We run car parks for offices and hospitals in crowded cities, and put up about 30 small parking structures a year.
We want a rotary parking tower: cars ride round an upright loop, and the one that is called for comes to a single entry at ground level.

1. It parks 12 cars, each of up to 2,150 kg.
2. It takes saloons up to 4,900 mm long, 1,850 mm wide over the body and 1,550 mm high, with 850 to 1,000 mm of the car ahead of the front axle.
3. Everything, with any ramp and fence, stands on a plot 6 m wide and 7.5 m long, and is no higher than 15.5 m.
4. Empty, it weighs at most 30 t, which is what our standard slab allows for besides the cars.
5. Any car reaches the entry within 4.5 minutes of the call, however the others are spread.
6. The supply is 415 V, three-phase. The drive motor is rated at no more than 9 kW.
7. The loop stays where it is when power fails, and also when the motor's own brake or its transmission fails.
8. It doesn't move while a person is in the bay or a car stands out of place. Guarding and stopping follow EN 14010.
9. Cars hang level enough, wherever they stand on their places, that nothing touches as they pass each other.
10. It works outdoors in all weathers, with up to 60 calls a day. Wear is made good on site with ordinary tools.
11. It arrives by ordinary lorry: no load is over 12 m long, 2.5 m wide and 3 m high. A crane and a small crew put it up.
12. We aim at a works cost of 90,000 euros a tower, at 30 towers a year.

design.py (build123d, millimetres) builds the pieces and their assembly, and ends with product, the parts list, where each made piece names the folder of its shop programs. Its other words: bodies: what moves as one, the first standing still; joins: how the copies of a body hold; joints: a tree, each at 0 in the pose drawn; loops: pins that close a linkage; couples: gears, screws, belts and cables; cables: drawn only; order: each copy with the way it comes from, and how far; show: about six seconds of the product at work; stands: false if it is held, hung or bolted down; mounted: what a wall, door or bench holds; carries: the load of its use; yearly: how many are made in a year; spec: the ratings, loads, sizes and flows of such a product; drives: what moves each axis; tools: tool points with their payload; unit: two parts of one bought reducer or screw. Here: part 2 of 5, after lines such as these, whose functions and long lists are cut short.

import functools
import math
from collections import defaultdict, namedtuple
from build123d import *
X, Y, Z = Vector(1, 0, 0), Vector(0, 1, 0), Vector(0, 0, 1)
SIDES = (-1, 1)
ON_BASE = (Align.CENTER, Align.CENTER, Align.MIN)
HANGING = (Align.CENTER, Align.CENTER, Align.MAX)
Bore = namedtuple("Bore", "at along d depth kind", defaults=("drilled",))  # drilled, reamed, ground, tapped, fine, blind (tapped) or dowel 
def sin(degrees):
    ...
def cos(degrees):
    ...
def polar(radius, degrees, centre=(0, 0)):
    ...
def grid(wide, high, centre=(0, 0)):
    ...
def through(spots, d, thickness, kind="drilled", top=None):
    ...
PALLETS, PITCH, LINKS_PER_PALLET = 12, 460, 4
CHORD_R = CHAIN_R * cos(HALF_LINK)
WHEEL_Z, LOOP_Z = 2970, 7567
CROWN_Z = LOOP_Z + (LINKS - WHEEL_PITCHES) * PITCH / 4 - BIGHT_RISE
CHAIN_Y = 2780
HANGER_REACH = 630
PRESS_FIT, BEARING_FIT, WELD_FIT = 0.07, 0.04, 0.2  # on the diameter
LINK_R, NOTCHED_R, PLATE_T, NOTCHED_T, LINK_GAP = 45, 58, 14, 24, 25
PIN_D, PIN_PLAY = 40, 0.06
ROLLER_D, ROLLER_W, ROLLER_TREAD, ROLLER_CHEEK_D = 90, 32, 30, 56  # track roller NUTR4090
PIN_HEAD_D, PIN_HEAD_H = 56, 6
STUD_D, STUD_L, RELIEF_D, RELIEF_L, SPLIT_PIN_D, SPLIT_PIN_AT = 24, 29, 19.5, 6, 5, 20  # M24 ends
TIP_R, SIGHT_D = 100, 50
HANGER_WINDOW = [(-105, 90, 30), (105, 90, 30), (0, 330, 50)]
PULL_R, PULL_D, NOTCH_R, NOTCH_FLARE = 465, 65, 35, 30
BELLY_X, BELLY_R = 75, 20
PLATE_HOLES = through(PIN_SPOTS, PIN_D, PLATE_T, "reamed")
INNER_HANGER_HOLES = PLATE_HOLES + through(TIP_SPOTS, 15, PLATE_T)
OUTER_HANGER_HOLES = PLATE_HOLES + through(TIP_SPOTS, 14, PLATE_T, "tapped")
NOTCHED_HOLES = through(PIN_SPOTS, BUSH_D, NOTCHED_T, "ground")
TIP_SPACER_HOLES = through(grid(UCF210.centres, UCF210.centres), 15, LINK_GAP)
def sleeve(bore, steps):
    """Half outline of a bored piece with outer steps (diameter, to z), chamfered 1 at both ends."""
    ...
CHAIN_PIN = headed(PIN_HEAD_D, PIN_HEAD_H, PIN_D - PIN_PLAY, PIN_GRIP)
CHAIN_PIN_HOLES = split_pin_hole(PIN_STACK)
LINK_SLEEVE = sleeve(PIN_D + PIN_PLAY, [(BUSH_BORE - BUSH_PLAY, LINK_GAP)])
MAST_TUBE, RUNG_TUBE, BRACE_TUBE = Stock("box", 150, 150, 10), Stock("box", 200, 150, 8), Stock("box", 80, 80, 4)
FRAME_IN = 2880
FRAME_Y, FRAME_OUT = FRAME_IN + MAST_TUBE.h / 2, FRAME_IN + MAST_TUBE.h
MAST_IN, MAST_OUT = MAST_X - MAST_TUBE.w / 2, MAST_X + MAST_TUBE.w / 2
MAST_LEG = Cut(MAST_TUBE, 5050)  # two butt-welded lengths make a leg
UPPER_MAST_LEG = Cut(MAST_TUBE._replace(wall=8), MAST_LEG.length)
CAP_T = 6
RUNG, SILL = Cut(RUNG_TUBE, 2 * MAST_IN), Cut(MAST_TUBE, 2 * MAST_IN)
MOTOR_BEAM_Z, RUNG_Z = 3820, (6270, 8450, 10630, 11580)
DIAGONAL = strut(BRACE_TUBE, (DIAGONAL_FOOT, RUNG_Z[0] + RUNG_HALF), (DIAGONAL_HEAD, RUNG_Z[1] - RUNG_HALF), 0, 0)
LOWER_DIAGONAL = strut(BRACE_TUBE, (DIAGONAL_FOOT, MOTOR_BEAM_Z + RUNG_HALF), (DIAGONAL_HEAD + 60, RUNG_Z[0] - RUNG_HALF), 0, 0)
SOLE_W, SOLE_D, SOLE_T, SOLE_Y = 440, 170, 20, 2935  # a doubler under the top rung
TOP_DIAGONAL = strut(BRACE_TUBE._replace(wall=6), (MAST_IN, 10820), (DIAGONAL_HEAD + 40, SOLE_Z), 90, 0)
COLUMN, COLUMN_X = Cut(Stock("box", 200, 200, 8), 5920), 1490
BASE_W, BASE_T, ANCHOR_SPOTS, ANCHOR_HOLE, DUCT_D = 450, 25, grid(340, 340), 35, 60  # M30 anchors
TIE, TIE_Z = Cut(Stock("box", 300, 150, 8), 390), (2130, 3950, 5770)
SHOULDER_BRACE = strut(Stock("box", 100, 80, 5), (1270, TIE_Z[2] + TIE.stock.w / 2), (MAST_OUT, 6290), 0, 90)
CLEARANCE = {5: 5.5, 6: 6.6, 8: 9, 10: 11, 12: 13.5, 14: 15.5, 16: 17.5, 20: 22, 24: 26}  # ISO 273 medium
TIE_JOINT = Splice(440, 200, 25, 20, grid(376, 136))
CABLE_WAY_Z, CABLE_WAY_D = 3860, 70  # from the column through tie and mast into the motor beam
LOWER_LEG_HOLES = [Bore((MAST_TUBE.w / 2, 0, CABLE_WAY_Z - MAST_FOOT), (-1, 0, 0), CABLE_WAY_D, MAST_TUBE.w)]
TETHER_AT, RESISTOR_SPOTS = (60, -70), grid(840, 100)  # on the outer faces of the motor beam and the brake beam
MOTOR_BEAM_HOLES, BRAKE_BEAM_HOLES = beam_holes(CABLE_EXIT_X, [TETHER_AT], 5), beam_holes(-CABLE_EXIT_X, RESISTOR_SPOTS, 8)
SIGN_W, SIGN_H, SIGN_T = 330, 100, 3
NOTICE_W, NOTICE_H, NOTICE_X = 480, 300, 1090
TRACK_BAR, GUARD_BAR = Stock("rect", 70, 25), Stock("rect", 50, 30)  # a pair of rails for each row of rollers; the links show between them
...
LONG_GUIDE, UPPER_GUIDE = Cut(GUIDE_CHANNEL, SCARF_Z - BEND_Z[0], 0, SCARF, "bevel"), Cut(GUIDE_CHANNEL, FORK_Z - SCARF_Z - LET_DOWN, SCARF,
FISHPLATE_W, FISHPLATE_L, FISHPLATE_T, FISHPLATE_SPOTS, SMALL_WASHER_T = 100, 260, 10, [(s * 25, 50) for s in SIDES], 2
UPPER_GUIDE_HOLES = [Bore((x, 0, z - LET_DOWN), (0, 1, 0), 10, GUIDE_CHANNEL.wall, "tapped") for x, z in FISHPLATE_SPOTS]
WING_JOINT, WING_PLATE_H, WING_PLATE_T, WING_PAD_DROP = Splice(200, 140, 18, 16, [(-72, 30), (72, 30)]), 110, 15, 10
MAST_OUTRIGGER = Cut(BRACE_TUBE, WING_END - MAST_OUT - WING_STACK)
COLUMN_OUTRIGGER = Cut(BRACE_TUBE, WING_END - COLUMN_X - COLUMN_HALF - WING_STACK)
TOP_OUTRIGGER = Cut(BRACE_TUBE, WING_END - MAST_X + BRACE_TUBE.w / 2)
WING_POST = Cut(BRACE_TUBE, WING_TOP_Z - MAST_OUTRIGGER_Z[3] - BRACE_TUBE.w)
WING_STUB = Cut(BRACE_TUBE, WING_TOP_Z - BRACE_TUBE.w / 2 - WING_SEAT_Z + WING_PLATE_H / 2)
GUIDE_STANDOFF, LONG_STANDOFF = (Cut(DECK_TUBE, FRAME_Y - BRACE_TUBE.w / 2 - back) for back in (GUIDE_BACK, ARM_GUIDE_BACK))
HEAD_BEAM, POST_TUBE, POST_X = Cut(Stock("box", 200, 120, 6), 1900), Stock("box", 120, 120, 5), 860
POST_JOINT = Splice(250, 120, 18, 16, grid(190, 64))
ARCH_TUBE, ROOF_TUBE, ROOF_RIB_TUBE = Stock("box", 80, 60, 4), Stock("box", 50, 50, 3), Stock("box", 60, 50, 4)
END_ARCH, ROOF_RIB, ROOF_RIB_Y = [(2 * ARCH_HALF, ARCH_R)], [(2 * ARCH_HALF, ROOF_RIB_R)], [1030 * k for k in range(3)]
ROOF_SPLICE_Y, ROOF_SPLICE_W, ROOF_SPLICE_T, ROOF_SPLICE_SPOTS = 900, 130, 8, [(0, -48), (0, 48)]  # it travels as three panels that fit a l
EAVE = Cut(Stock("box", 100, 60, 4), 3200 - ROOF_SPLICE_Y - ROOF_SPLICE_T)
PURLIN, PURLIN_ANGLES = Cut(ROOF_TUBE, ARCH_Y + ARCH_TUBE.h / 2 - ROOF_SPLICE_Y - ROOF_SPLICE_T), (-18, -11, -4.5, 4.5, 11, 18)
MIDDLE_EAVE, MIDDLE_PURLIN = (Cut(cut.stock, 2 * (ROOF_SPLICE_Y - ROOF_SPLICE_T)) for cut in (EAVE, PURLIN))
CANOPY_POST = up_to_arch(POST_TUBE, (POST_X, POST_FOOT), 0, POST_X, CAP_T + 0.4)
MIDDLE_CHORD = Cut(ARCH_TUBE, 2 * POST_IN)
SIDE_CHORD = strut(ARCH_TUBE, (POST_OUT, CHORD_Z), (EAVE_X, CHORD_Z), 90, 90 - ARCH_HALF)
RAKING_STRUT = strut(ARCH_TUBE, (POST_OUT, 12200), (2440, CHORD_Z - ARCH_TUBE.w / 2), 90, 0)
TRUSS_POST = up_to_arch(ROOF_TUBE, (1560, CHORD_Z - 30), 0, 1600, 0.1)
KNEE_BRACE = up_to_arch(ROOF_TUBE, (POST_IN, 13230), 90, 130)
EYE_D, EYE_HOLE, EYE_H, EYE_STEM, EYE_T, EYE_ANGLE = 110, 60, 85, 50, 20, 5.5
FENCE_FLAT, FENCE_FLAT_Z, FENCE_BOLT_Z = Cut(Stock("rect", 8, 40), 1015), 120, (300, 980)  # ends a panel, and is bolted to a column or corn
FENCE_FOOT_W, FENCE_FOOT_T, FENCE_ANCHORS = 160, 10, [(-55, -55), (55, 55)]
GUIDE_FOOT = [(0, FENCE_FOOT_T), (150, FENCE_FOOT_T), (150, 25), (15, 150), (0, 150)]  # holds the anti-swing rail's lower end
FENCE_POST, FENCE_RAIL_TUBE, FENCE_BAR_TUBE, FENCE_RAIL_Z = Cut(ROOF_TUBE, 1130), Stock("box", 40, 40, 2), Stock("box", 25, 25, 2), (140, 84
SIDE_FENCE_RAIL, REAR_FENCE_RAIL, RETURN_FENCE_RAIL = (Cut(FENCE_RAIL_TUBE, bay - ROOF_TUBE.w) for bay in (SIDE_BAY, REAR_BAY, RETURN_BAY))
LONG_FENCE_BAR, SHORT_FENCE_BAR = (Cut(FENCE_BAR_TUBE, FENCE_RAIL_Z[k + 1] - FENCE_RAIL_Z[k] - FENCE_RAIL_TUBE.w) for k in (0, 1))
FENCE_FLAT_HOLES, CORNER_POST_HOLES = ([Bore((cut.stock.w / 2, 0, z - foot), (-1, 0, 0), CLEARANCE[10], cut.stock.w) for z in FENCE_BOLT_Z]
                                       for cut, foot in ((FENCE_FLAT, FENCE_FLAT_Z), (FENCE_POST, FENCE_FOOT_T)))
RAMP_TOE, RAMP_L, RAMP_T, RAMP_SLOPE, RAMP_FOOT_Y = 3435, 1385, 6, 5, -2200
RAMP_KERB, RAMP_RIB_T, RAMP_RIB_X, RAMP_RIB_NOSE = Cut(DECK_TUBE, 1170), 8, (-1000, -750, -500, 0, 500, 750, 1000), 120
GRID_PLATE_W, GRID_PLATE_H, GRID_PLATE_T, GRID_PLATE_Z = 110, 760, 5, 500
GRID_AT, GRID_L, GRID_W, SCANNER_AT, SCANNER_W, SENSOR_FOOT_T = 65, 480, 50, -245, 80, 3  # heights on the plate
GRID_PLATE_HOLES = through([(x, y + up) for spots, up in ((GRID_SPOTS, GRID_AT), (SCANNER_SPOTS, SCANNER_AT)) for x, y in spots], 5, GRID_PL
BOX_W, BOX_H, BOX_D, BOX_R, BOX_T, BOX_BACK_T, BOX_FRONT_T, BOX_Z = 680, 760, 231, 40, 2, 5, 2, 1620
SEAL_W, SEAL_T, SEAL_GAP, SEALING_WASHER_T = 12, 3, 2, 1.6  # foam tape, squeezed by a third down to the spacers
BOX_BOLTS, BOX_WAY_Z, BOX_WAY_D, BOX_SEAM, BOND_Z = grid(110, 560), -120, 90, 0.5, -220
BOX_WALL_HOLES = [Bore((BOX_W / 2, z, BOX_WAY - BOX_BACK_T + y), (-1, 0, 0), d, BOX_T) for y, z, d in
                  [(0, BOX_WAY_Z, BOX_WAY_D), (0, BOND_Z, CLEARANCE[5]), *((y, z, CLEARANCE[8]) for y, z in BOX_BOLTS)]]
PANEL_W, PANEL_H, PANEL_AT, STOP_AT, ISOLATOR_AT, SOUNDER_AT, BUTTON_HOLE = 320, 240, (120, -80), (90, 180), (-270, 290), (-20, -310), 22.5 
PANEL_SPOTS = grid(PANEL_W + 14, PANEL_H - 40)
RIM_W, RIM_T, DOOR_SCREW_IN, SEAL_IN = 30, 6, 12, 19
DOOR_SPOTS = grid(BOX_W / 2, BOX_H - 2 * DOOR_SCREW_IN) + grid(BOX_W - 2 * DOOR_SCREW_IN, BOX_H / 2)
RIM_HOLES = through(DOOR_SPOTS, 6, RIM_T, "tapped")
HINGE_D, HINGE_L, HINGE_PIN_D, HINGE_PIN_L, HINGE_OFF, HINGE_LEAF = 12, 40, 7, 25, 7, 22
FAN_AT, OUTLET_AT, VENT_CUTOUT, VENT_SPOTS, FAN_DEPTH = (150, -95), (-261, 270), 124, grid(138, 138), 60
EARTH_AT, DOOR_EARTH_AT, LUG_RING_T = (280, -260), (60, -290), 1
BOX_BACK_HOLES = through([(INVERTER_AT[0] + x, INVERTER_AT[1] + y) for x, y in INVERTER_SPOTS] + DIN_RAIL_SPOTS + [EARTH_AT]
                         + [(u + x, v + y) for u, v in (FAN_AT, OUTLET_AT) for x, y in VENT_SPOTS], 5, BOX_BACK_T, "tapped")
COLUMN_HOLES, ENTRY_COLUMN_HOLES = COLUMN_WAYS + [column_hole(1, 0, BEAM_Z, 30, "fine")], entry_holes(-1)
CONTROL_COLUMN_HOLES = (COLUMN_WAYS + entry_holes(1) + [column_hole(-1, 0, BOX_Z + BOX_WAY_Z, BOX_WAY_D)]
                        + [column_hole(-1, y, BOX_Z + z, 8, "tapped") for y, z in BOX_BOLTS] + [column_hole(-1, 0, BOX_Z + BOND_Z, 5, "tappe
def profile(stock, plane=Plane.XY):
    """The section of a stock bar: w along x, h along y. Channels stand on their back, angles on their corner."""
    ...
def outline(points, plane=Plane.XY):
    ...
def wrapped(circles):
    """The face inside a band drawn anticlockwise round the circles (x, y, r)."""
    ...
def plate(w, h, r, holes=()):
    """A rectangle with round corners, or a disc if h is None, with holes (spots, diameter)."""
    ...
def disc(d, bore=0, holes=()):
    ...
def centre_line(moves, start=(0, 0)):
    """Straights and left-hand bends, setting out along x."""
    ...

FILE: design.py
def guide_band(outer_flange, inner_flange):
    """The back of the anti-swing rail under two bent flanges."""
    outer, inner = (centre_line(beside(moves, s * GUIDE_FLAT.w / 2), (0, -s * GUIDE_CHANNEL.w / 2)) for moves, s in ((outer_flange, 1), (inner_flange, -1)))
    return between_lines(outer, inner)


def between_lines(a, b):
    with BuildSketch() as s:
        with BuildLine():
            add([*a.edges(), *b.edges()])
            Line(a @ 0, b @ 0)
            Line(a @ 1, b @ 1)
        make_face()
    return s.sketch


def setting_slots(spots, d, way):
    """Slots for the crown's travel round bolts at those spots, which rise in them (way 1) or sink."""
    with BuildSketch() as s, Locations(*spots), Locations((0, way * (TAKE_UP - LET_DOWN) / 2)):
        SlotCenterToCenter(TAKE_UP + LET_DOWN, CLEARANCE[d], rotation=90)
    return s.sketch


def hood_holes():
    line = centre_line(HOOD)
    return through([tuple(line @ share)[:2] for share in (0.04, 0.5, 0.96)], 5, 10, "blind", top=HOOD_FLAT.h / 2)


def half_tooth(teeth, module, backlash, r):
    """Half the angle that an involute tooth of 20 degrees takes up at that radius."""
    pitch_r, involute = module * teeth / 2, lambda a: math.tan(a) - a
    return math.degrees((math.pi * module / 2 - backlash) / 2 / pitch_r + involute(math.radians(20)) - involute(math.acos(min(pitch_r * cos(20) / r, 1))))


def spline_broach():
    """The outline that the broach leaves in a splined hub."""
    low, high = SPLINE_BORE / 2 - 0.3, (SPLINE_D + SPLINE_PLAY) / 2
    radii = [low + (high - low) * k / 3 for k in range(4)]
    flank = [(r, half_tooth(SPLINE_TEETH, SPLINE_MODULE, 0, r)) for r in radii]
    return [polar(r, 360 * k / SPLINE_TEETH + side * angle) for k in range(SPLINE_TEETH) for side in SIDES for r, angle in flank[::-side]]


def spline_outline():
    """The first tooth lies on the x axis."""
    pitch_r, half_angle = SPLINE_MODULE * SPLINE_TEETH / 2, functools.partial(half_tooth, SPLINE_TEETH, SPLINE_MODULE, SPLINE_PLAY)
    root_r, tip_r = pitch_r - 1.25 * SPLINE_MODULE, SPLINE_D / 2
    low = root_r + ROOT_FILLET[-1][0] * SPLINE_MODULE
    fillet_points = [(root_r + up * SPLINE_MODULE, half_angle(low) + math.degrees(wider * SPLINE_MODULE / root_r)) for up, wider in ROOT_FILLET]
    foot = fillet_points[0][1]
    flanks = [fillet_points, *([(r, half_angle(r)) for r in (a, (a + b) / 2, b)] for a, b in ((low, pitch_r), (pitch_r, tip_r)))]
    with BuildSketch() as s:
        with BuildLine(mode=Mode.PRIVATE) as tooth:
            for side in SIDES:
                for points in flanks:
                    ThreePointArc(*(polar(r, side * angle) for r, angle in points))
            ThreePointArc(*(polar(tip_r, side * half_angle(tip_r)) for side in (-1, 0, 1)))
            Line(polar(root_r, foot), polar(root_r, 360 / SPLINE_TEETH - foot))
        add(Face(Wire([e.rotate(Axis.Z, 360 * k / SPLINE_TEETH) for k in range(SPLINE_TEETH) for e in tooth.edges()])))
    return s.sketch


def tooth_gap(teeth, tip_r):
    """The arcs (start, middle, end) of the gap on the x axis, from tip to tip: two involutes and a round root."""
    pitch_r = MODULE * teeth / 2
    base_r, root_r, shift = pitch_r * cos(20), tip_r - (1 + DEDENDUM) * MODULE, tip_r - MODULE - pitch_r

    def half_gap(r):
        return 180 / teeth - half_tooth(teeth, MODULE, BACKLASH - 2 * shift * sin(20) / cos(20), r)

    round_r = MODULE / 2
    for _ in range(20):
        round_r = base_r * math.radians(half_gap(root_r + round_r))
    low, high = math.sqrt((root_r + round_r) ** 2 - base_r**2) - round_r, math.sqrt(tip_r**2 - base_r**2)
    flank = [polar(r, half_gap(r)) for r in (math.hypot(base_r, low + (high - low) * k / 6) for k in range(7))]
    points = [(x, -y) for x, y in flank[::-1]] + [(root_r, 0)] + flank
    return [points[k:k + 3] for k in range(0, len(points) - 1, 2)]


def gear_outline(teeth, tip_r):
    """The first gap lies on the x axis."""
    gap = tooth_gap(teeth, tip_r)
    with BuildSketch() as s:
        with BuildLine(mode=Mode.PRIVATE) as tooth:
            for points in gap:
                ThreePointArc(*points)
            ThreePointArc(gap[-1][-1], polar(tip_r, 180 / teeth), Vector(gap[0][0]).rotate(Axis.Z, 360 / teeth))
        add(Face(Wire([e.rotate(Axis.Z, 360 * k / teeth) for k in range(teeth) for e in tooth.edges()])))
    return s.sketch


def sprocket_radius(teeth):
    return DRIVE_PITCH / 2 / sin(180 / teeth)


def sprocket_gap(teeth):
    """One roller seat on the x axis: tip, end of the seat, its bottom, end of the seat, tip."""
    r = sprocket_radius(teeth)
    seat = polar(SEAT_R, 180 - SEAT_HALF, (r, 0))
    tip = polar((TOOTH_H + SEAT_R * cos(SEAT_HALF)) / sin(SEAT_HALF), 90 - SEAT_HALF, seat)
    return [(tip[0], -tip[1]), (seat[0], -seat[1]), (r - SEAT_R, 0), seat, tip]


def sprocket_outline(teeth):
    gap = sprocket_gap(teeth)
    with BuildSketch() as s:
        with BuildLine(mode=Mode.PRIVATE) as tooth:
            Line(*gap[:2])
            ThreePointArc(*gap[1:4])
            Polyline(gap[3], gap[4], Vector(gap[0]).rotate(Axis.Z, 360 / teeth))
        add(Face(Wire([e.rotate(Axis.Z, 360 * k / teeth) for k in range(teeth) for e in tooth.edges()])))
        Circle(BOSS_D / 2 + 0.25, mode=Mode.SUBTRACT)
    return s.sketch


def sprocket_relief(teeth):
    """The radii between which the sides of the teeth are chamfered."""
    tip_r = math.hypot(*sprocket_gap(teeth)[0])
    return tip_r - SIDE_RELIEF * cos(RELIEF_ANGLE) / sin(RELIEF_ANGLE), tip_r


def sprocket(teeth):
    low, tip_r = sprocket_relief(teeth)
    past = 2 * tip_r - low
    extrude(sprocket_outline(teeth), SPROCKET_T)
    revolve(outline([(0, 0), (low, 0), (past, 2 * SIDE_RELIEF), (past, SPROCKET_T - 2 * SIDE_RELIEF), (low, SPROCKET_T), (0, SPROCKET_T)], Plane.XZ), Axis.Z, mode=Mode.INTERSECT)
    drill(SPROCKET_HOLES)


def saw(cut):
    """A length of stock along z, mitred about y or bevelled about x."""
    before, after = (cut.stock.w if angle else 0 for angle in (cut.start, cut.end))
    lean = X if cut.slant == "mitre" else Y
    extrude(profile(cut.stock, Plane.XY.offset(-before)), before + cut.length + after)
    if cut.start:
        split(bisect_by=Plane((0, 0, 0), z_dir=Z * cos(cut.start) - lean * sin(cut.start)), keep=Keep.TOP)
    if cut.end:
        split(bisect_by=Plane((0, 0, cut.length), z_dir=Z * cos(cut.end) - lean * sin(cut.end)), keep=Keep.BOTTOM)


def bend(stock, moves):
    sweep(profile(stock, Plane.YZ), centre_line(moves))


def turn(half_outline):
    revolve(outline(half_outline, Plane.XZ), Axis.Z)


COARSE = {5: 0.8, 6: 1, 8: 1.25, 10: 1.5, 12: 1.75, 14: 2, 16: 2, 20: 2.5, 24: 3, 30: 3.5}  # ISO 261
FINE = 1.5


def drill(holes):
    """A blind thread's core hole goes three pitches deeper and ends in the drill's point."""
    for hole in holes:
        mouth = Plane(hole.at, z_dir=hole.along)
        with Locations(mouth):
            Cylinder(hole.d / 2, hole.depth, align=ON_BASE, mode=Mode.SUBTRACT)
        if hole.kind in ("blind", "dowel"):
            pitch = COARSE[hole.d] if hole.kind == "blind" else 0
            core, depth = (hole.d - pitch) / 2, hole.depth + 3 * pitch
            with Locations(mouth):
                Cylinder(core, depth, align=ON_BASE, mode=Mode.SUBTRACT)
            with Locations(mouth.offset(depth)):
                Cone(core, 0, 0.6 * core, align=ON_BASE, mode=Mode.SUBTRACT)


def cap(stock, holes=(), thickness=CAP_T):
    """Closes a tube's end."""
    extrude(plate(stock.w, stock.h, 2 * stock.wall, holes), thickness)


def arch(radius, legs):
    """A half disc above the x axis that runs on straight below it."""
    with BuildSketch() as s:
        with BuildLine():
            CenterArc((0, 0), radius, 0, 180)
            Polyline((-radius, 0), (-radius, -legs), (radius, -legs), (radius, 0))
        make_face()
    return s.sketch


def box_frame(inset, width):
    """A band that follows the control box's outline."""
    with BuildSketch() as s:
        for edge, mode in ((inset, Mode.ADD), (inset + width, Mode.SUBTRACT)):
            RectangleRounded(BOX_W - 2 * edge, BOX_H - 2 * edge, BOX_R - edge, mode=mode)
    return s.sketch


def joint_holes(joint, tapped):
    return through(joint.spots, joint.bolt, joint.t, "tapped") if tapped else through(joint.spots, CLEARANCE[joint.bolt], joint.t)


def joint_plate(joint, tapped, holes=()):
    extrude(plate(joint.w, joint.h, 10, holes), joint.t)
    drill(joint_holes(joint, tapped))


def hanger_outline():
    with BuildSketch() as s:
        add(wrapped([(-PITCH / 2, 0, LINK_R), (PITCH / 2, 0, LINK_R), (0, HANGER_REACH, TIP_R)]))
        add(wrapped(HANGER_WINDOW), mode=Mode.SUBTRACT)
        with Locations((0, HANGER_REACH)):
            Circle(SIGHT_D / 2, mode=Mode.SUBTRACT)
    return s.sketch


# ======== Columns and masts

def make_base_plate():
    with BuildPart() as p:
        extrude(plate(BASE_W, BASE_W, 10, [(ANCHOR_SPOTS, ANCHOR_HOLE), ([(0, 0)], DUCT_D)]), BASE_T)
    return p.part


def make_column():
    with BuildPart() as p:
        saw(COLUMN)
        drill(COLUMN_HOLES)
    return p.part


def make_entry_column():
    with BuildPart() as p:
        saw(COLUMN)
        drill(ENTRY_COLUMN_HOLES)
    return p.part


def make_control_column():
    """Carries the control box, and the cables inside it."""
    with BuildPart() as p:
        saw(COLUMN)
        drill(CONTROL_COLUMN_HOLES)
    return p.part


def make_column_cap():
    with BuildPart() as p:
        cap(COLUMN.stock)
    return p.part


def make_tie():
    with BuildPart() as p:
        saw(TIE)
    return p.part


def make_tie_plate():
    with BuildPart() as p:
        joint_plate(TIE_JOINT, False, [([(CABLE_WAY_Z - TIE_Z[1], 0)], CABLE_WAY_D)])
    return p.part


def make_tie_pad():
    with BuildPart() as p:
        joint_plate(TIE_JOINT, True, [([(CABLE_WAY_Z - TIE_Z[1], 0)], CABLE_WAY_D)])
    return p.part


def make_shoulder_brace():
    with BuildPart() as p:
        saw(SHOULDER_BRACE.cut)
    return p.part


def make_lower_mast_leg():
    with BuildPart() as p:
        saw(MAST_LEG)
        drill(LOWER_LEG_HOLES)
    return p.part


def make_upper_mast_leg():
    with BuildPart() as p:
        saw(UPPER_MAST_LEG)
    return p.part


def make_mast_cap():
    with BuildPart() as p:
        cap(UPPER_MAST_LEG.stock)
    return p.part


def make_sill():
    with BuildPart() as p:
        saw(SILL)
    return p.part


def make_rung():
    with BuildPart() as p:
        saw(RUNG)
    return p.part


def make_motor_beam():
    with BuildPart() as p:
        saw(RUNG)
        drill(MOTOR_BEAM_HOLES)
    return p.part


def make_brake_beam():
    with BuildPart() as p:
        saw(RUNG)
        drill(BRAKE_BEAM_HOLES)
    return p.part


def make_head_beam():
    with BuildPart() as p:
        saw(HEAD_BEAM)
    return p.part


def make_head_beam_cap():
    with BuildPart() as p:
        cap(HEAD_BEAM.stock)
    return p.part


def make_diagonal():
    with BuildPart() as p:
        saw(DIAGONAL.cut)
    return p.part


def make_lower_diagonal():
    with BuildPart() as p:
        saw(LOWER_DIAGONAL.cut)
    return p.part


def make_top_diagonal():
    with BuildPart() as p:
        saw(TOP_DIAGONAL.cut)
    return p.part


def make_sign_plate():
    with BuildPart() as p:
        extrude(plate(SIGN_W, SIGN_H, 5), SIGN_T)
    return p.part


def make_notice_plate():
    with BuildPart() as p:
        extrude(plate(NOTICE_W, NOTICE_H, 5), SIGN_T)
    return p.part


def make_spacer_beam():
    with BuildPart() as p:
        saw(SPACER_BEAM)
    return p.part


def make_spacer_plate():
    with BuildPart() as p:
        joint_plate(SPACER_JOINT, False)
    return p.part


def make_spacer_pad():
    with BuildPart() as p:
        joint_plate(SPACER_JOINT, True)
    return p.part


def make_bracing_lug():
    with BuildPart() as p:
        saw(BRACING_LUG)
        drill(BRACING_LUG_HOLES)
    return p.part


def make_bracing_bar():
    """Threaded M20 at both ends; its nuts draw the frames plumb."""
    with BuildPart() as p:
        saw(BRACING_BAR)
    return p.part


# ======== Chain tracks and crowns

def make_outer_rail():
    with BuildPart() as p:
        saw(OUTER_RAIL)
    return p.part


def make_inner_rail():
    """Starts above the ring gear."""
    with BuildPart() as p:
        saw(INNER_RAIL)
    return p.part


def make_rail_tongue():
    with BuildPart() as p:
        saw(RAIL_TONGUE)
    return p.part


def make_track_bracket():
    with BuildPart() as p:
        extrude(outline(track_bracket(BRACKET_BACK)), BRACKET_T)
    return p.part


def make_foot_bracket():
    """Holds the rails' feet to the housing plate."""
    with BuildPart() as p:
        extrude(outline(track_bracket(HOUSING_IN - CHAIN_Y)), BRACKET_T)
    return p.part


def make_outer_turn():
    """Carries the rollers round the lower turn, and keeps the links on the pull blocks."""
    with BuildPart() as p:
        with BuildSketch():
            add(disc(2 * GUARD_OUT, 2 * GUARD_IN))
            with Locations((0, TURN_JOINT)):
                Rectangle(2 * GUARD_OUT, GUARD_OUT, align=(Align.CENTER, Align.MIN), mode=Mode.INTERSECT)
            for s in SIDES:
                add(outline([(s * x, y) for x, y in TURN_HORN]))
        extrude(amount=CROWN_T)
    return p.part


def make_inner_turn():
    """The inner track on the gear's side; the wheel passes through it."""
    with BuildPart() as p:
        with BuildSketch():
            add(arch(CROWN_R, TURN_LEG))
            add(arch(TURN_IN_R, TURN_LEG), mode=Mode.SUBTRACT)
        extrude(amount=CROWN_T)
    return p.part


def make_turn_plate():
    """The inner track on the cars' side, bolted to the end of the wheel's axle."""
    with BuildPart() as p:
        with BuildSketch():
            add(arch(CROWN_R, TURN_LEG))
            with PolarLocations(TURN_WINDOW_R, 5, angular_range=180, endpoint=True):
                Circle(TURN_WINDOW_D / 2, mode=Mode.SUBTRACT)
            with Locations(*AXLE_CAP_SPOTS):
                Circle(CLEARANCE[20] / 2, mode=Mode.SUBTRACT)
        extrude(amount=CROWN_T)
    return p.part


def make_turn_bracket():
    with BuildPart() as p:
        extrude(outline(TURN_BRACKET), CROWN_T)
    return p.part


def make_turn_clip():
    """Hangs the outer track on the cars' side from the turn plate."""
    with BuildPart() as p:
        with BuildSketch() as s:
            add(outline(clip(CROWN_OUT, TURN_CLIP_THROAT)))
            fillet(s.vertices().group_by(Axis.Y)[1], TURN_CLIP_FILLET)
        extrude(amount=CROWN_T)
    return p.part


def make_crown_guard():
    with BuildPart() as p:
        bend(GUARD_BAR, CROWN_GUARD)
    return p.part


def make_guard_clip():
    with BuildPart() as p:
        extrude(outline(clip(TRACK_MOUTH + GUARD_BAR.h, GUARD_CLIP_THROAT)), CLIP_T)
    return p.part


def make_crown_plate():
    """The rollers carry the loop over its edge."""
    with BuildPart() as p:
        with BuildSketch():
            add(arch(CROWN_R, CROWN_SKIRT))
            with Locations((0, CROWN_FOOT_Z + CROWN_FOOT_T - CROWN_Z)):
                Rectangle(CROWN_FOOT_W + 2, CROWN_SKIRT, align=(Align.CENTER, Align.MAX), mode=Mode.SUBTRACT)
            with Locations(*CROWN_STAY_SPOTS):
                Circle((CROWN_STAY.stock.w + WELD_FIT) / 2, mode=Mode.SUBTRACT)
        extrude(amount=CROWN_T)
    return p.part


def make_crown_stay():
    with BuildPart() as p:
        saw(CROWN_STAY)
    return p.part


def make_crown_rib():
    with BuildPart() as p:
        saw(CROWN_RIB)
    return p.part


def make_crown_boss():
    with BuildPart() as p:
        saw(CROWN_BOSS)
        drill(CROWN_BOSS_HOLES)
    return p.part


def make_crown_rib_cap():
    with BuildPart() as p:
        cap(CROWN_RIB.stock)
    return p.part


def make_crown_foot():
    with BuildPart() as p:
        extrude(plate(CROWN_FOOT_W, CROWN_FOOT_D, 5), CROWN_FOOT_T)
    return p.part


def make_jack_pad():
    with BuildPart() as p:
        with BuildSketch(), Locations((0, JACK_PAD_D / 2 - CROWN_OUT)):
            RectangleRounded(JACK_PAD_W, JACK_PAD_D, 10)
        extrude(amount=JACK_PAD_T)
        drill(JACK_PAD_HOLES)
    return p.part


def make_jack_gusset():
    with BuildPart() as p:
        extrude(outline(gusset(FRAME_IN - CHAIN_Y + CROWN_OUT, RUNG_TUBE.w)), GUSSET_T)
    return p.part


def make_jack_sole():
    """It takes the thrust of the gussets' toes across to the top diagonals."""
    with BuildPart() as p:
        extrude(plate(SOLE_W, SOLE_D, 10), SOLE_T)
    return p.part


def make_crown_lug():
    """Its slot lets the jack screws lift the crown."""
    with BuildPart() as p:
        with BuildSketch() as s:
            Rectangle(LUG_W, LUG_H, align=(Align.CENTER, Align.MIN))
            fillet(s.vertices().group_by(Axis.Y)[-1], 15)
            add(setting_slots([(0, LUG_SLOT_Z)], 20, 1), mode=Mode.SUBTRACT)
        extrude(amount=LUG_T)
    return p.part


# ======== Drive

def make_housing_plate():
    with BuildPart() as p:
        with BuildSketch():
            with Locations((0, (HOUSING_LOW + HOUSING_HIGH) / 2 - WHEEL_Z)):
                Rectangle(2 * MAST_IN, HOUSING_HIGH - HOUSING_LOW)
            for x, y, d in HOUSING_BORES:
                with Locations((x, y)):
                    Circle(d / 2, mode=Mode.SUBTRACT)
        extrude(amount=HOUSING_T)
        drill(HOUSING_HOLES)
    return p.part


def make_upright_rib():
    with BuildPart() as p:
        saw(UPRIGHT_RIB)
    return p.part


def make_middle_rib():
    with BuildPart() as p:
        saw(MIDDLE_RIB)
    return p.part


def make_side_rib():
    with BuildPart() as p:
        saw(SIDE_RIB)
    return p.part


def make_carrier_flange():
    """The round cover on the housing; the wheel's axle is welded into it."""
    with BuildPart() as p:
        extrude(disc(COVER_D, AXLE_NECK_D + WELD_FIT), COVER_T)
        drill(COVER_HOLES)
    return p.part


def make_carrier_axle():
    with BuildPart() as p:
        turn(CARRIER_AXLE)
        drill(CARRIER_AXLE_HOLES)
    return p.part


def make_axle_cap():
    """Clamps the bearings' inner rings on the axle, and spaces the turn plate from the hub."""
    with BuildPart() as p:
        extrude(disc(AXLE_NECK_D, holes=[(AXLE_CAP_SPOTS, CLEARANCE[20])]), AXLE_CAP_T)
    return p.part

def make_wheel_hub():
    """Holds one bearing; its spigot centres it in the ring gear, and is the other bearing's shoulder."""
    with BuildPart() as p:
        turn(WHEEL_HUB)
        drill(WHEEL_HUB_HOLES)
    return p.part


def make_bearing_spacer():
    """Stands between the inner rings; its collar keeps it in line while the wheel slides on."""
    with BuildPart() as p:
        turn(BEARING_SPACER)
    return p.part


def make_ring_gear():
    """Rim, spokes and nave are one piece, so that the teeth run true to the bearing seat."""
    with BuildPart() as p:
        extrude(disc(2 * (RING_TIP_R + MODULE), 2 * HUB_SEAT_R), RING_T)
        with BuildSketch() as windows:
            add(disc(2 * RIM_R, 2 * NAVE_R))
            for angle in PULL_ANGLES:
                add(outline([(0, 0), *(polar(RING_TIP_R, angle + s * SPOKE_HALF) for s in SIDES)]), mode=Mode.SUBTRACT)
            fillet(windows.vertices(), WINDOW_R)
        extrude(amount=RING_T, mode=Mode.SUBTRACT)
        drill(RING_HOLES)
        extrude(gear_outline(RING_TEETH, RING_TIP_R), RING_T, mode=Mode.INTERSECT)
    return p.part


def pull_foot():
    return wrapped([(0, 0, PULL_NOSE_R), *((x, y, PULL_CORNER_R) for x, y in PULL_BOLTS)])


def make_pull_block():
    """Its head enters the links' notches; its foot is pinned and bolted to a spoke."""
    with BuildPart() as p:
        extrude(pull_foot(), PULL_FOOT_T)
        Cylinder(PULL_D / 2, PULL_FOOT_T + PULL_L, align=ON_BASE)
        rims = p.edges().filter_by(GeomType.CIRCLE).filter_by(lambda e: math.isclose(e.radius, PULL_D / 2)).sort_by(Axis.Z)
        fillet(rims[0], PULL_FILLET)
        chamfer(p.edges().sort_by(Axis.Z)[-1], 1)
        drill(PULL_BLOCK_HOLES)
    return p.part


def make_pinion():
    with BuildPart() as p:
        extrude(gear_outline(PINION_TEETH, PINION_TIP_R), PINION_L)
        revolve(outline(PINION, Plane.XZ), Axis.Z, mode=Mode.INTERSECT)
        extrude(outline(spline_broach()), PINION_L, mode=Mode.SUBTRACT)
    return p.part


def make_pinion_shaft():
    with BuildPart() as p:
        turn(PINION_SHAFT)
        extrude(spline_outline(), SHAFT_L, mode=Mode.INTERSECT)
        with BuildSketch(*(Plane((s * KEY_FLOOR, 0, KEY_AT), x_dir=Z, z_dir=s * X) for s in SIDES)):
            SlotOverall(KEY_L, KEY_W)
        extrude(amount=KEY_H, mode=Mode.SUBTRACT)
    return p.part


def make_bridge_post():
    with BuildPart() as p:
        saw(BRIDGE_POST)
        drill(BRIDGE_POST_HOLES)
    return p.part


def make_bearing_bridge():
    with BuildPart() as p:
        extrude(plate(BRIDGE_W, BRIDGE_H, 30, [([(0, 0)], PILOT_D)]), BRIDGE_T)
        drill(BRIDGE_HOLES)
    return p.part


def make_shaft_hub():
    with BuildPart() as p:
        turn(SHAFT_HUB.outline)
        extrude(outline(spline_broach()), SHAFT_HUB.length, mode=Mode.SUBTRACT)
        drill(SHAFT_HUB.holes)
    return p.part


def make_motor_hub():
    with BuildPart() as p:
        turn(MOTOR_HUB.outline)
        Box(KEYWAY_TOP, KEY_W, MOTOR_HUB.length, align=(Align.MIN, Align.CENTER, Align.MIN), mode=Mode.SUBTRACT)
        drill(MOTOR_HUB.holes)
    return p.part


def make_large_sprocket():
    with BuildPart() as p:
        sprocket(LARGE_TEETH)
    return p.part


def make_small_sprocket():
    with BuildPart() as p:
        sprocket(SMALL_TEETH)
    return p.part


def make_brake_disc():
    with BuildPart() as p:
        extrude(disc(DISC_D, BOSS_D + 0.5), DISC_T)
        drill(DISC_HOLES)
    return p.part


def make_caliper_seat():
    with BuildPart() as p:
        extrude(plate(CALIPER_W, RUNG_TUBE.h, 10), CALIPER_SEAT_T)
        drill(CALIPER_SEAT_HOLES)
    return p.part


def make_shaft_flange():
    with BuildPart() as p:
        extrude(disc(COUPLING_D, SHAFT_TUBE.stock.w + WELD_FIT), SHAFT_FLANGE_T)
        drill(SHAFT_FLANGE_HOLES)
    return p.part


def make_shaft_tube():
    with BuildPart() as p:
        saw(SHAFT_TUBE)
    return p.part


def make_motor_shelf():
    with BuildPart() as p:
        extrude(plate(SHELF_W, SHELF_D, 15), SHELF_T)
        drill(SHELF_HOLES)
    return p.part


def make_shelf_gusset():
    with BuildPart() as p:
        extrude(outline(gusset(MOTOR_Y + SHELF_D / 2 - FRAME_OUT)), GUSSET_T)
    return p.part


def make_inner_shelf_gusset():
    with BuildPart() as p:
        extrude(outline(gusset(FRAME_IN - MOTOR_Y + SHELF_D / 2)), GUSSET_T)
    return p.part


def make_shaft_hood():
    with BuildPart() as p:
        bend(HOOD_FLAT, HOOD)
        drill(hood_holes())
    return p.part


def make_hood_lid():
    with BuildPart() as p:
        edge = centre_line(beside(HOOD, HOOD_FLAT.w / 2), (0, -HOOD_FLAT.w / 2))
        with BuildSketch():
            with BuildLine():
                add(edge.edges())
                Line(edge @ 0, edge @ 1)
            make_face()
            with Locations(*(hole.at[:2] for hole in hood_holes())):
                Circle(CLEARANCE[5] / 2, mode=Mode.SUBTRACT)
        extrude(amount=LID_T)
    return p.part


def make_motor_base():
    """Its height on four studs tensions the drive chain."""
    with BuildPart() as p:
        extrude(plate(SHELF_W, SHELF_D, 15), MOTOR_BASE_T)
        drill(MOTOR_BASE_HOLES)
    return p.part


# ======== Lift chains

def make_inner_hanger_plate():
    with BuildPart() as p:
        extrude(hanger_outline(), PLATE_T)
        drill(INNER_HANGER_HOLES)
    return p.part


def make_outer_hanger_plate():
    with BuildPart() as p:
        extrude(hanger_outline(), PLATE_T)
        drill(OUTER_HANGER_HOLES)
    return p.part


def make_tip_spacer():
    with BuildPart() as p:
        extrude(disc(2 * TIP_R, SIGHT_D), LINK_GAP)
        drill(TIP_SPACER_HOLES)
    return p.part


def make_link_plate():
    with BuildPart() as p:
        with BuildSketch():
            SlotCenterToCenter(PITCH, 2 * LINK_R)
        extrude(amount=PLATE_T)
        drill(PLATE_HOLES)
    return p.part


def make_notched_link():
    with BuildPart() as p:
        seat = PULL_R - CHORD_R
        with BuildSketch():
            add(wrapped([(-PITCH / 2, 0, NOTCHED_R), (-BELLY_X, seat, BELLY_R), (BELLY_X, seat, BELLY_R), (PITCH / 2, 0, NOTCHED_R)]))
            add(wrapped([(0, seat, NOTCH_R), (0, seat - PULL_D, NOTCH_R + PULL_D * sin(NOTCH_FLARE))]), mode=Mode.SUBTRACT)
        extrude(amount=NOTCHED_T)
        drill(NOTCHED_HOLES)
    return p.part


def make_chain_pin():
    with BuildPart() as p:
        turn(CHAIN_PIN)
        drill(CHAIN_PIN_HOLES)
    return p.part


def make_link_sleeve():
    """The pin's nut clamps it between the outer plates; the notched link's bush turns on it."""
    with BuildPart() as p:
        turn(LINK_SLEEVE)
    return p.part


# ======== Pallets

def make_deck_plate():
    with BuildPart() as p:
        extrude(plate(FLOOR_W, DECK_L, 0), DECK_T)
    return p.part


def make_side_rail():
    with BuildPart() as p:
        saw(SIDE_RAIL)
        drill(SIDE_RAIL_HOLES)
    return p.part


def make_side_rail_cap():
    with BuildPart() as p:
        cap(SIDE_RAIL.stock)
    return p.part


def make_end_bearer():
    with BuildPart() as p:
        saw(END_BEARER)
    return p.part


def make_deck_bearer():
    with BuildPart() as p:
        saw(DECK_BEARER)
    return p.part


def make_stringer():
    with BuildPart() as p:
        saw(STRINGER)
    return p.part


def make_wheel_stop():
    with BuildPart() as p:
        saw(WHEEL_STOP)
    return p.part


def make_wheel_hump():
    with BuildPart() as p:
        saw(WHEEL_HUMP)
    return p.part


def make_rail_sleeve():
    """Keeps the leg bolts from crushing the side rail."""
    with BuildPart() as p:
        saw(RAIL_SLEEVE)
    return p.part


def make_guide_bar_cap():
    with BuildPart() as p:
        cap(GUIDE_BAR.stock._replace(w=round(GUIDE_BAR.stock.w / cos(GUIDE_BAR_MITRE)) - CAP_T))
    return p.part


def make_guide_stay():
    with BuildPart() as p:
        saw(GUIDE_STAY)
    return p.part


def make_guide_bar():
    with BuildPart() as p:
        saw(GUIDE_BAR)
        drill(GUIDE_BAR_HOLES)
    return p.part


def make_guide_sleeve():
    """Keeps the guide pin's nut from crushing its tube."""
    with BuildPart() as p:
        saw(GUIDE_SLEEVE)
    return p.part


def make_guide_pin():
    with BuildPart() as p:
        turn(GUIDE_PIN)
    return p.part


def make_deck_guide_pin():
    with BuildPart() as p:
        turn(DECK_GUIDE_PIN)
    return p.part


def make_guide_spacer():
    with BuildPart() as p:
        saw(GUIDE_SPACER)
    return p.part


def make_top_tube():
    with BuildPart() as p:
        saw(TOP_TUBE)
    return p.part


def make_front_arm():
    with BuildPart() as p:
        saw(ARM)
        drill(ARM_HOLES)
    return p.part


def make_rear_arm():
    with BuildPart() as p:
        saw(ARM)
        drill(REAR_ARM_HOLES)
    return p.part


def make_arm_cap():
    with BuildPart() as p:
        cap(ARM.stock, [([(0, 0)], LEG_TUBE.w + WELD_FIT)], ARM_CAP_T)
    return p.part


def make_stub_axle():
    with BuildPart() as p:
        turn(STUB_AXLE)
    return p.part


def make_leg():
    with BuildPart() as p:
        bend(LEG_TUBE, LEG)
    return p.part


def make_leg_cap():
    with BuildPart() as p:
        extrude(disc(LEG_TUBE.w - LEG_TUBE.wall), CAP_T)
    return p.part


def make_leg_foot():
    with BuildPart() as p:
        with BuildSketch() as s:
            add(outline(LEG_FOOT))
            fillet(s.vertices(), 15)
        extrude(amount=FOOT_T)
        drill(LEG_FOOT_HOLES)
    return p.part


# ======== Anti-swing guide

def make_long_guide():
    with BuildPart() as p:
        saw(LONG_GUIDE)
    return p.part


def make_upper_guide():
    with BuildPart() as p:
        saw(UPPER_GUIDE)
        drill(UPPER_GUIDE_HOLES)
    return p.part


def make_fishplate():
    with BuildPart() as p:
        with BuildSketch():
            add(plate(FISHPLATE_W, FISHPLATE_L, 10))
            add(setting_slots(FISHPLATE_SPOTS, 10, 1), mode=Mode.SUBTRACT)
        extrude(amount=FISHPLATE_T)
    return p.part


def make_short_guide():
    with BuildPart() as p:
        saw(SHORT_GUIDE)
    return p.part


def make_bend_back():
    with BuildPart() as p:
        extrude(guide_band(OUTER_BEND, INNER_BEND), GUIDE_CHANNEL.wall)
    return p.part


def make_outer_bend():
    with BuildPart() as p:
        bend(GUIDE_FLAT, OUTER_BEND)
    return p.part


def make_inner_bend():
    with BuildPart() as p:
        bend(GUIDE_FLAT, INNER_BEND)
    return p.part


def make_fork_back():
    """Here the deck's wheel turns inward, while the arm's wheel runs straight on in front of the flanges."""
    with BuildPart() as p:
        with BuildSketch():
            add(guide_band(FORK_FLANGE, FORK_LEAD))
            Rectangle(SWITCH_AFTER, GUIDE_CHANNEL.w, align=(Align.MIN, Align.CENTER))
        extrude(amount=GUIDE_CHANNEL.wall)
    return p.part


def make_fork_flange():
    with BuildPart() as p:
        bend(GUIDE_FLAT, FORK_FLANGE)
    return p.part


def make_fork_lead():
    with BuildPart() as p:
        bend(GUIDE_FLAT, FORK_LEAD)
    return p.part


def make_mouth_back():
    with BuildPart() as p:
        edge = centre_line(beside(GUIDE_HORN, -GUIDE_FLAT.w / 2), (0, GUIDE_CHANNEL.w / 2))
        extrude(between_lines(edge.rotate(Axis.X, 180), edge), GUIDE_CHANNEL.wall)
    return p.part


def make_guide_horn():
    with BuildPart() as p:
        bend(GUIDE_FLAT, GUIDE_HORN)
    return p.part


def make_keeper_back():
    with BuildPart() as p:
        extrude(guide_band(OUTER_KEEPER, INNER_KEEPER), GUIDE_CHANNEL.wall)
    return p.part


def make_outer_keeper():
    with BuildPart() as p:
        bend(GUIDE_FLAT, OUTER_KEEPER)
    return p.part


def make_inner_keeper():
    with BuildPart() as p:
        bend(GUIDE_FLAT, INNER_KEEPER)
    return p.part


def make_keeper_stay():
    with BuildPart() as p:
        saw(KEEPER_STAY)
    return p.part


def make_guide_foot():
    with BuildPart() as p:
        extrude(outline(GUIDE_FOOT), FENCE_FOOT_T)
    return p.part


def make_guide_standoff():
    with BuildPart() as p:
        saw(GUIDE_STANDOFF)
    return p.part


def make_long_standoff():
    with BuildPart() as p:
        saw(LONG_STANDOFF)
    return p.part


def make_mast_outrigger():
    with BuildPart() as p:
        saw(MAST_OUTRIGGER)
    return p.part


def make_column_outrigger():
    with BuildPart() as p:
        saw(COLUMN_OUTRIGGER)
    return p.part


def make_top_outrigger():
    with BuildPart() as p:
        saw(TOP_OUTRIGGER)
    return p.part


def make_outrigger_cap():
    with BuildPart() as p:
        cap(BRACE_TUBE)
    return p.part


def make_wing_post():
    with BuildPart() as p:
        saw(WING_POST)
    return p.part


def make_wing_stub():
    with BuildPart() as p:
        saw(WING_STUB)
    return p.part


def make_wing_plate():
    """Its slots let the rail follow the crown."""
    with BuildPart() as p:
        with BuildSketch():
            add(plate(WING_JOINT.w, WING_PLATE_H, 10))
            add(setting_slots([(x, y - WING_PAD_DROP) for x, y in WING_JOINT.spots], WING_JOINT.bolt, -1), mode=Mode.SUBTRACT)
        extrude(amount=WING_PLATE_T)
    return p.part


def make_wing_pad():
    with BuildPart() as p:
        joint_plate(WING_JOINT, True)
    return p.part


# ======== Canopy

def make_canopy_post():
    with BuildPart() as p:
        saw(CANOPY_POST.cut)
    return p.part


def make_post_plate():
    with BuildPart() as p:
        joint_plate(POST_JOINT, False)
    return p.part


def make_post_pad():
    with BuildPart() as p:
        joint_plate(POST_JOINT, True)
    return p.part


def make_canopy_post_cap():
    with BuildPart() as p:
        cap(POST_TUBE)
    return p.part


def make_end_arch():
    with BuildPart() as p:
        bend(ARCH_TUBE, END_ARCH)
    return p.part


def make_roof_rib():
    with BuildPart() as p:
        bend(ROOF_RIB_TUBE, ROOF_RIB)
    return p.part


def make_middle_chord():
    with BuildPart() as p:
        saw(MIDDLE_CHORD)
    return p.part


def make_side_chord():
    with BuildPart() as p:
        saw(SIDE_CHORD.cut)
    return p.part


def make_raking_strut():
    with BuildPart() as p:
        saw(RAKING_STRUT.cut)
    return p.part


def make_truss_post():
    with BuildPart() as p:
        saw(TRUSS_POST.cut)
    return p.part


def make_knee_brace():
    with BuildPart() as p:
        saw(KNEE_BRACE.cut)
    return p.part


def make_eave():
    with BuildPart() as p:
        saw(EAVE)
    return p.part


def make_purlin():
    with BuildPart() as p:
        saw(PURLIN)
    return p.part


def make_middle_eave():
    with BuildPart() as p:
        saw(MIDDLE_EAVE)
    return p.part


def make_middle_purlin():
    with BuildPart() as p:
        saw(MIDDLE_PURLIN)
    return p.part


def make_eave_plate():
    with BuildPart() as p:
        extrude(plate(EAVE.stock.w, ROOF_SPLICE_W, 8, [(ROOF_SPLICE_SPOTS, CLEARANCE[10])]), ROOF_SPLICE_T)
    return p.part


def make_purlin_plate():
    with BuildPart() as p:
        extrude(plate(PURLIN.stock.w, ROOF_SPLICE_W, 8, [(ROOF_SPLICE_SPOTS, CLEARANCE[10])]), ROOF_SPLICE_T)
    return p.part


def make_eave_cap():
    with BuildPart() as p:
        cap(EAVE.stock)
    return p.part


def make_lifting_eye():
    with BuildPart() as p:
        with BuildSketch():
            Rectangle(EYE_STEM, EYE_H, align=(Align.CENTER, Align.MIN))
            with Locations((0, EYE_H)):
                Circle(EYE_D / 2)
                Circle(EYE_HOLE / 2, mode=Mode.SUBTRACT)
        extrude(amount=EYE_T)
    return p.part


# ======== Fence, ramp and control box

def make_foot_plate():
    with BuildPart() as p:
        extrude(plate(FENCE_FOOT_W, FENCE_FOOT_W, 8, [(FENCE_ANCHORS, CLEARANCE[12])]), FENCE_FOOT_T)
    return p.part


def make_fence_post():
    with BuildPart() as p:
        saw(FENCE_POST)
    return p.part


def make_corner_post():
    with BuildPart() as p:
        saw(FENCE_POST)
        drill(CORNER_POST_HOLES)
    return p.part


def make_fence_flat():
    with BuildPart() as p:
        saw(FENCE_FLAT)
        drill(FENCE_FLAT_HOLES)
    return p.part


def make_grid_plate():
    with BuildPart() as p:
        extrude(plate(GRID_PLATE_W, GRID_PLATE_H, 5), GRID_PLATE_T)
        drill(GRID_PLATE_HOLES)
    return p.part


def make_side_fence_rail():
    with BuildPart() as p:
        saw(SIDE_FENCE_RAIL)
    return p.part


def make_rear_fence_rail():
    with BuildPart() as p:
        saw(REAR_FENCE_RAIL)
    return p.part


def make_return_fence_rail():
    with BuildPart() as p:
        saw(RETURN_FENCE_RAIL)
    return p.part


def make_long_fence_bar():
    with BuildPart() as p:
        saw(LONG_FENCE_BAR)
    return p.part


def make_short_fence_bar():
    with BuildPart() as p:
        saw(SHORT_FENCE_BAR)
    return p.part


def make_fence_post_cap():
    """Closes the purlins too."""
    with BuildPart() as p:
        cap(ROOF_TUBE)
    return p.part


def make_ramp_plate():
    with BuildPart() as p:
        extrude(plate(DECK_W, RAMP_L, 5), RAMP_T)
    return p.part


def make_ramp_kerb():
    with BuildPart() as p:
        saw(RAMP_KERB)
    return p.part


def make_kerb_cap():
    with BuildPart() as p:
        cap(RAMP_KERB.stock)
    return p.part


def make_ramp_rib():
    with BuildPart() as p:
        nose, heel = polar(RAMP_RIB_NOSE, RAMP_SLOPE), polar(RAMP_L, RAMP_SLOPE)
        extrude(outline([(nose[0], 0), (heel[0], 0), heel, nose]), RAMP_RIB_T)
    return p.part


def make_box_wall():
    """One strip, rolled at four corners and seam-welded underneath."""
    with BuildPart() as p:
        with BuildSketch():
            RectangleRounded(BOX_W, BOX_H, BOX_R)
            RectangleRounded(BOX_W - 2 * BOX_T, BOX_H - 2 * BOX_T, BOX_R - BOX_T, mode=Mode.SUBTRACT)
            with Locations((0, -BOX_H / 2)):
                Rectangle(BOX_SEAM, 4 * BOX_T, mode=Mode.SUBTRACT)
        extrude(amount=BOX_D)
        drill(BOX_WALL_HOLES)
    return p.part


def make_box_back():
    with BuildPart() as p:
        with BuildSketch():
            add(plate(BOX_W, BOX_H, BOX_R, [([SOUNDER_AT], BUTTON_HOLE)]))
            with Locations(FAN_AT, OUTLET_AT):
                RectangleRounded(VENT_CUTOUT, VENT_CUTOUT, 3, mode=Mode.SUBTRACT)
        extrude(amount=BOX_BACK_T)
        drill(BOX_BACK_HOLES)
    return p.part


def make_box_rim():
    with BuildPart() as p:
        extrude(box_frame(BOX_T + WELD_FIT / 2, RIM_W), RIM_T)
        drill(RIM_HOLES)
    return p.part


def make_box_front():
    with BuildPart() as p:
        with BuildSketch():
            add(plate(BOX_W, BOX_H, BOX_R, [([STOP_AT, ISOLATOR_AT], BUTTON_HOLE), (DOOR_SPOTS, CLEARANCE[6]), ([DOOR_EARTH_AT], 5),
                                            ([(PANEL_AT[0] + x, PANEL_AT[1] + y) for x, y in PANEL_SPOTS], CLEARANCE[5])]))
            with Locations(PANEL_AT):
                RectangleRounded(PANEL_W, PANEL_H, 3, mode=Mode.SUBTRACT)
        extrude(amount=BOX_FRONT_T)
    return p.part


# ======== Bought parts

HEXAGON = {5: (8, 3.5, 4.7), 8: (13, 5.3, 6.8), 10: (16, 6.4, 8.4), 14: (21, 8.8, 12.8), 16: (24, 10, 14.8), 20: (30, 12.5, 18), 24: (36, 15, 21.5), 30: (46, 18.7, 25.6)}  # across flats, head, nut


def hexagon(across_flats, z=0):
    with BuildSketch(Plane.XY.offset(z)) as s:
        RegularPolygon(across_flats / 2, 6, major_radius=False)
    return s.sketch


def make_bolt(d, length):
    """ISO 4017."""
    with BuildPart() as p:
        extrude(hexagon(HEXAGON[d][0]), HEXAGON[d][1])
        Cylinder(d / 2, length, align=HANGING)
    return p.part


def make_nut(d):
    """ISO 4032."""
    with BuildPart() as p:
        extrude(hexagon(HEXAGON[d][0]), HEXAGON[d][2])
        Hole(d / 2)
    return p.part


def make_thin_nut(d):
    """ISO 4035."""
    with BuildPart() as p:
        extrude(hexagon(HEXAGON[d][0]), d / 2)
        Hole(d / 2)
    return p.part

def make_lock_nut(d):
    """ISO 7040."""
    with BuildPart() as p:
        extrude(hexagon(HEXAGON[d][0]), HEXAGON[d][2])
        Cylinder(0.42 * HEXAGON[d][0], round(1.33 * HEXAGON[d][2], 1), align=ON_BASE)
        Hole(d / 2)
    return p.part


def make_cap_screw(d, length, head, key):
    """ISO 4762."""
    with BuildPart() as p:
        Cylinder(head / 2, d, align=ON_BASE)
        Cylinder(d / 2, length, align=HANGING)
        extrude(hexagon(key, d), -d / 2, mode=Mode.SUBTRACT)
    return p.part


def make_set_screw(d, length):
    """ISO 4026."""
    with BuildPart() as p:
        Cylinder(d / 2, length, align=HANGING)
        extrude(hexagon(d / 2), -0.4 * length, mode=Mode.SUBTRACT)
    return p.part


def make_dowel(d, length):
    """ISO 2338."""
    with BuildPart() as p:
        Cylinder(d / 2, length, align=ON_BASE)
        chamfer(p.edges().filter_by(GeomType.CIRCLE), d / 10)
    return p.part


def make_spring_pin():
    """ISO 8752; its slot lies in the line of the pull."""
    with BuildPart() as p:
        turn(sleeve(PULL_DOWEL_D - 10, [(PULL_DOWEL_D, 2 * PULL_FOOT_T)]))
        Box(1.5, PULL_DOWEL_D, 2 * PULL_FOOT_T, align=(Align.CENTER, Align.MIN, Align.MIN), mode=Mode.SUBTRACT)
    return p.part


def make_motor_stud():
    with BuildPart() as p:
        Cylinder(12, MOTOR_STUD_L, align=HANGING)
    return p.part


def make_castle_nut():
    with BuildPart() as p:
        Cylinder(PIN_HEAD_D / 2, 4, align=ON_BASE)
        extrude(hexagon(HEXAGON[STUD_D][0]), 24)
        Hole(STUD_D / 2)
        with Locations((0, 0, 17)), PolarLocations(0, 3):
            Box(5.5, 50, 7, align=ON_BASE, mode=Mode.SUBTRACT)
    return p.part


def make_split_pin():
    """ISO 1234, with its legs spread on the nut's flat."""
    across_nut = HEXAGON[STUD_D][0]
    with BuildPart() as p:
        Cylinder(SPLIT_PIN_D / 2, across_nut, align=HANGING)
        Box(9, 5.2, 10, align=ON_BASE)
        with Locations((0, 0, -across_nut)):
            Box(18, 5.2, 2.3, align=HANGING)
    return p.part


def make_roller():
    with BuildPart() as p:
        Cylinder(ROLLER_CHEEK_D / 2, ROLLER_W, align=ON_BASE)
        with Locations((0, 0, ROLLER_W / 2)):
            Cylinder(ROLLER_D / 2, ROLLER_TREAD)
        Hole(PIN_D / 2)
    return p.part


def make_key():
    with BuildPart() as p:
        with BuildSketch():
            SlotOverall(KEY_L, KEY_W)
        extrude(amount=KEY_H)
    return p.part


def make_flange_housing(unit):
    with BuildPart() as p:
        extrude(plate(unit.side, None if unit.spigot else unit.side, (unit.side - unit.centres) / 2, [(grid(unit.centres, unit.centres), unit.hole)]), unit.flange)
        if unit.spigot:
            extrude(disc(unit.spigot, unit.race), -unit.spigot_l)
            chamfer(p.edges().group_by(Axis.Z)[0], 1)
        Cylinder(unit.boss / 2, unit.housing, align=ON_BASE)
        Hole(0.7 * unit.bore + 0.05)
        with Locations((0, 0, unit.race_at)):
            Cylinder(unit.race / 2 + 0.05, unit.race_w + 0.1, mode=Mode.SUBTRACT)
    return p.part


def insert_screw_holes(unit):
    return [Bore((*polar(unit.bore / 2 + unit.screw_length, angle), unit.screw_at), (*polar(-1, angle), 0), unit.screw, unit.screw_length + 1) for angle in (30, 150)]


def make_flange_insert(unit):
    with BuildPart() as p:
        with Locations((0, 0, unit.total)):
            Cylinder(0.7 * unit.bore, unit.ring, align=HANGING)
        with Locations((0, 0, unit.race_at)):
            Cylinder(unit.race / 2, unit.race_w)
        Hole(unit.bore / 2)
        drill(insert_screw_holes(unit))
    return p.part


def make_ring(bore, d, width):
    with BuildPart() as p:
        extrude(disc(d, bore), width)
    return p.part


def make_coupling_hub():
    with BuildPart() as p:
        turn(sleeve(SHAFT_D, [(BOSS_D, COUPLING_TEETH[0]), (COUPLING_TEETH_D, COUPLING_TEETH[1]), (BOSS_D, COUPLING_L)]))
        Box(2 * KEYWAY_TOP, KEY_W, COUPLING_L, align=ON_BASE, mode=Mode.SUBTRACT)
        drill(COUPLING_HUB_HOLES)
    return p.part


def make_coupling_sleeve():
    with BuildPart() as p:
        turn(sleeve(BOSS_D + 2, [(COUPLING_D, COUPLING_T), (COUPLING_SLEEVE_D, COUPLING_SLEEVE_L)]))
        Cylinder(COUPLING_TEETH_D / 2 + 0.05, COUPLING_SLEEVE_L - 10, align=ON_BASE, mode=Mode.SUBTRACT)
        drill(through(COUPLING_SPOTS, 16.5, COUPLING_T))
    return p.part


def make_safety_brake():
    with BuildPart() as p:
        middle, pads = DISC_Y + DISC_T / 2 - FRAME_Y, SHAFT_Z + PAD_R - SHELF_Z - CALIPER_SEAT_T
        extrude(plate(CALIPER_W, RUNG_TUBE.h, 10, [(CALIPER_SPOTS, 21)]), CALIPER_FOOT_T)
        extrude(outline([(75, 0), (75, 110), (middle - 80, 110), (middle - 80, 0)], Plane.YZ), 110, both=True)  # yoke
        with Locations(Plane.XZ.offset(-middle)), Locations((0, pads)):  # spring packs
            Cylinder(95, 260)
        with Locations((0, -30, 110)):  # release pump
            Box(200, 180, 160, align=ON_BASE)
        with Locations((0, middle, 0)):
            Box(CALIPER_W, DISC_T + 2 * PAD_GAP, DISC_D, align=HANGING, mode=Mode.SUBTRACT)
    return p.part


def tether_spot():
    """The screw that keeps the shaft encoder from turning, seen from the shaft's end."""
    return -TETHER_AT[0], MOTOR_BEAM_Z + TETHER_AT[1] - SHAFT_Z


def make_shaft_encoder():
    """Rides on its hollow shaft; a cranked tether holds it."""
    with BuildPart() as p:
        (x, y), foot = tether_spot(), FRAME_OUT - SHAFT_ENCODER_Y
        reach = math.hypot(x, y)
        crank = [(0, 0), (reach - 20, 0), (reach - 20, foot), (reach + 10, foot)]
        Cylinder(ENCODER_D / 2, SHAFT_ENCODER_L, align=ON_BASE)
        extrude(outline(crank + [(r + TETHER_T, z + TETHER_T) for r, z in crank[::-1]], Plane((0, 0, 0), (x, y, 0), (y, -x, 0))), 12, both=True)
        drill([Bore((0, 0, 0), (0, 0, 1), ENCODER_HUB_D + 0.1, SHAFT_ENCODER_L - 5), Bore((x, y, foot), (0, 0, 1), CLEARANCE[5], TETHER_T)])
    return p.part


def make_bay_sensor(w, h, depth, spots):
    """A light grid, its mirror or a scanner, on its mounting foot."""
    with BuildPart() as p:
        extrude(plate(GRID_PLATE_W, h, 5, [(spots, CLEARANCE[5])]), SENSOR_FOOT_T)
        extrude(plate(w, h, 8), depth)
    return p.part


def make_hinge_pin_leaf():
    """The lower half of a lift-off hinge, along y; it is welded to the box's wall."""
    with BuildPart() as p:
        with BuildSketch(Plane.XZ):
            Circle(HINGE_D / 2)
            with Locations((0, -SEAL_GAP)):
                Rectangle(HINGE_OFF, HINGE_LEAF, align=(Align.MIN, Align.MAX))
        extrude(amount=HINGE_L)
        with Locations(Plane.XZ):
            Cylinder(HINGE_PIN_D / 2, HINGE_PIN_L, align=HANGING)
    return p.part


def make_hinge_socket_leaf():
    """The upper half, welded to the door."""
    with BuildPart() as p:
        with BuildSketch(Plane.XZ):
            Circle(HINGE_D / 2)
            with Locations((0, BOX_FRONT_T)):
                Rectangle(HINGE_LEAF, 3, align=Align.MIN)
        extrude(amount=-HINGE_L)
        drill([Bore((0, 0, 0), (0, 1, 0), HINGE_PIN_D + 0.2, HINGE_PIN_L + 2)])
    return p.part
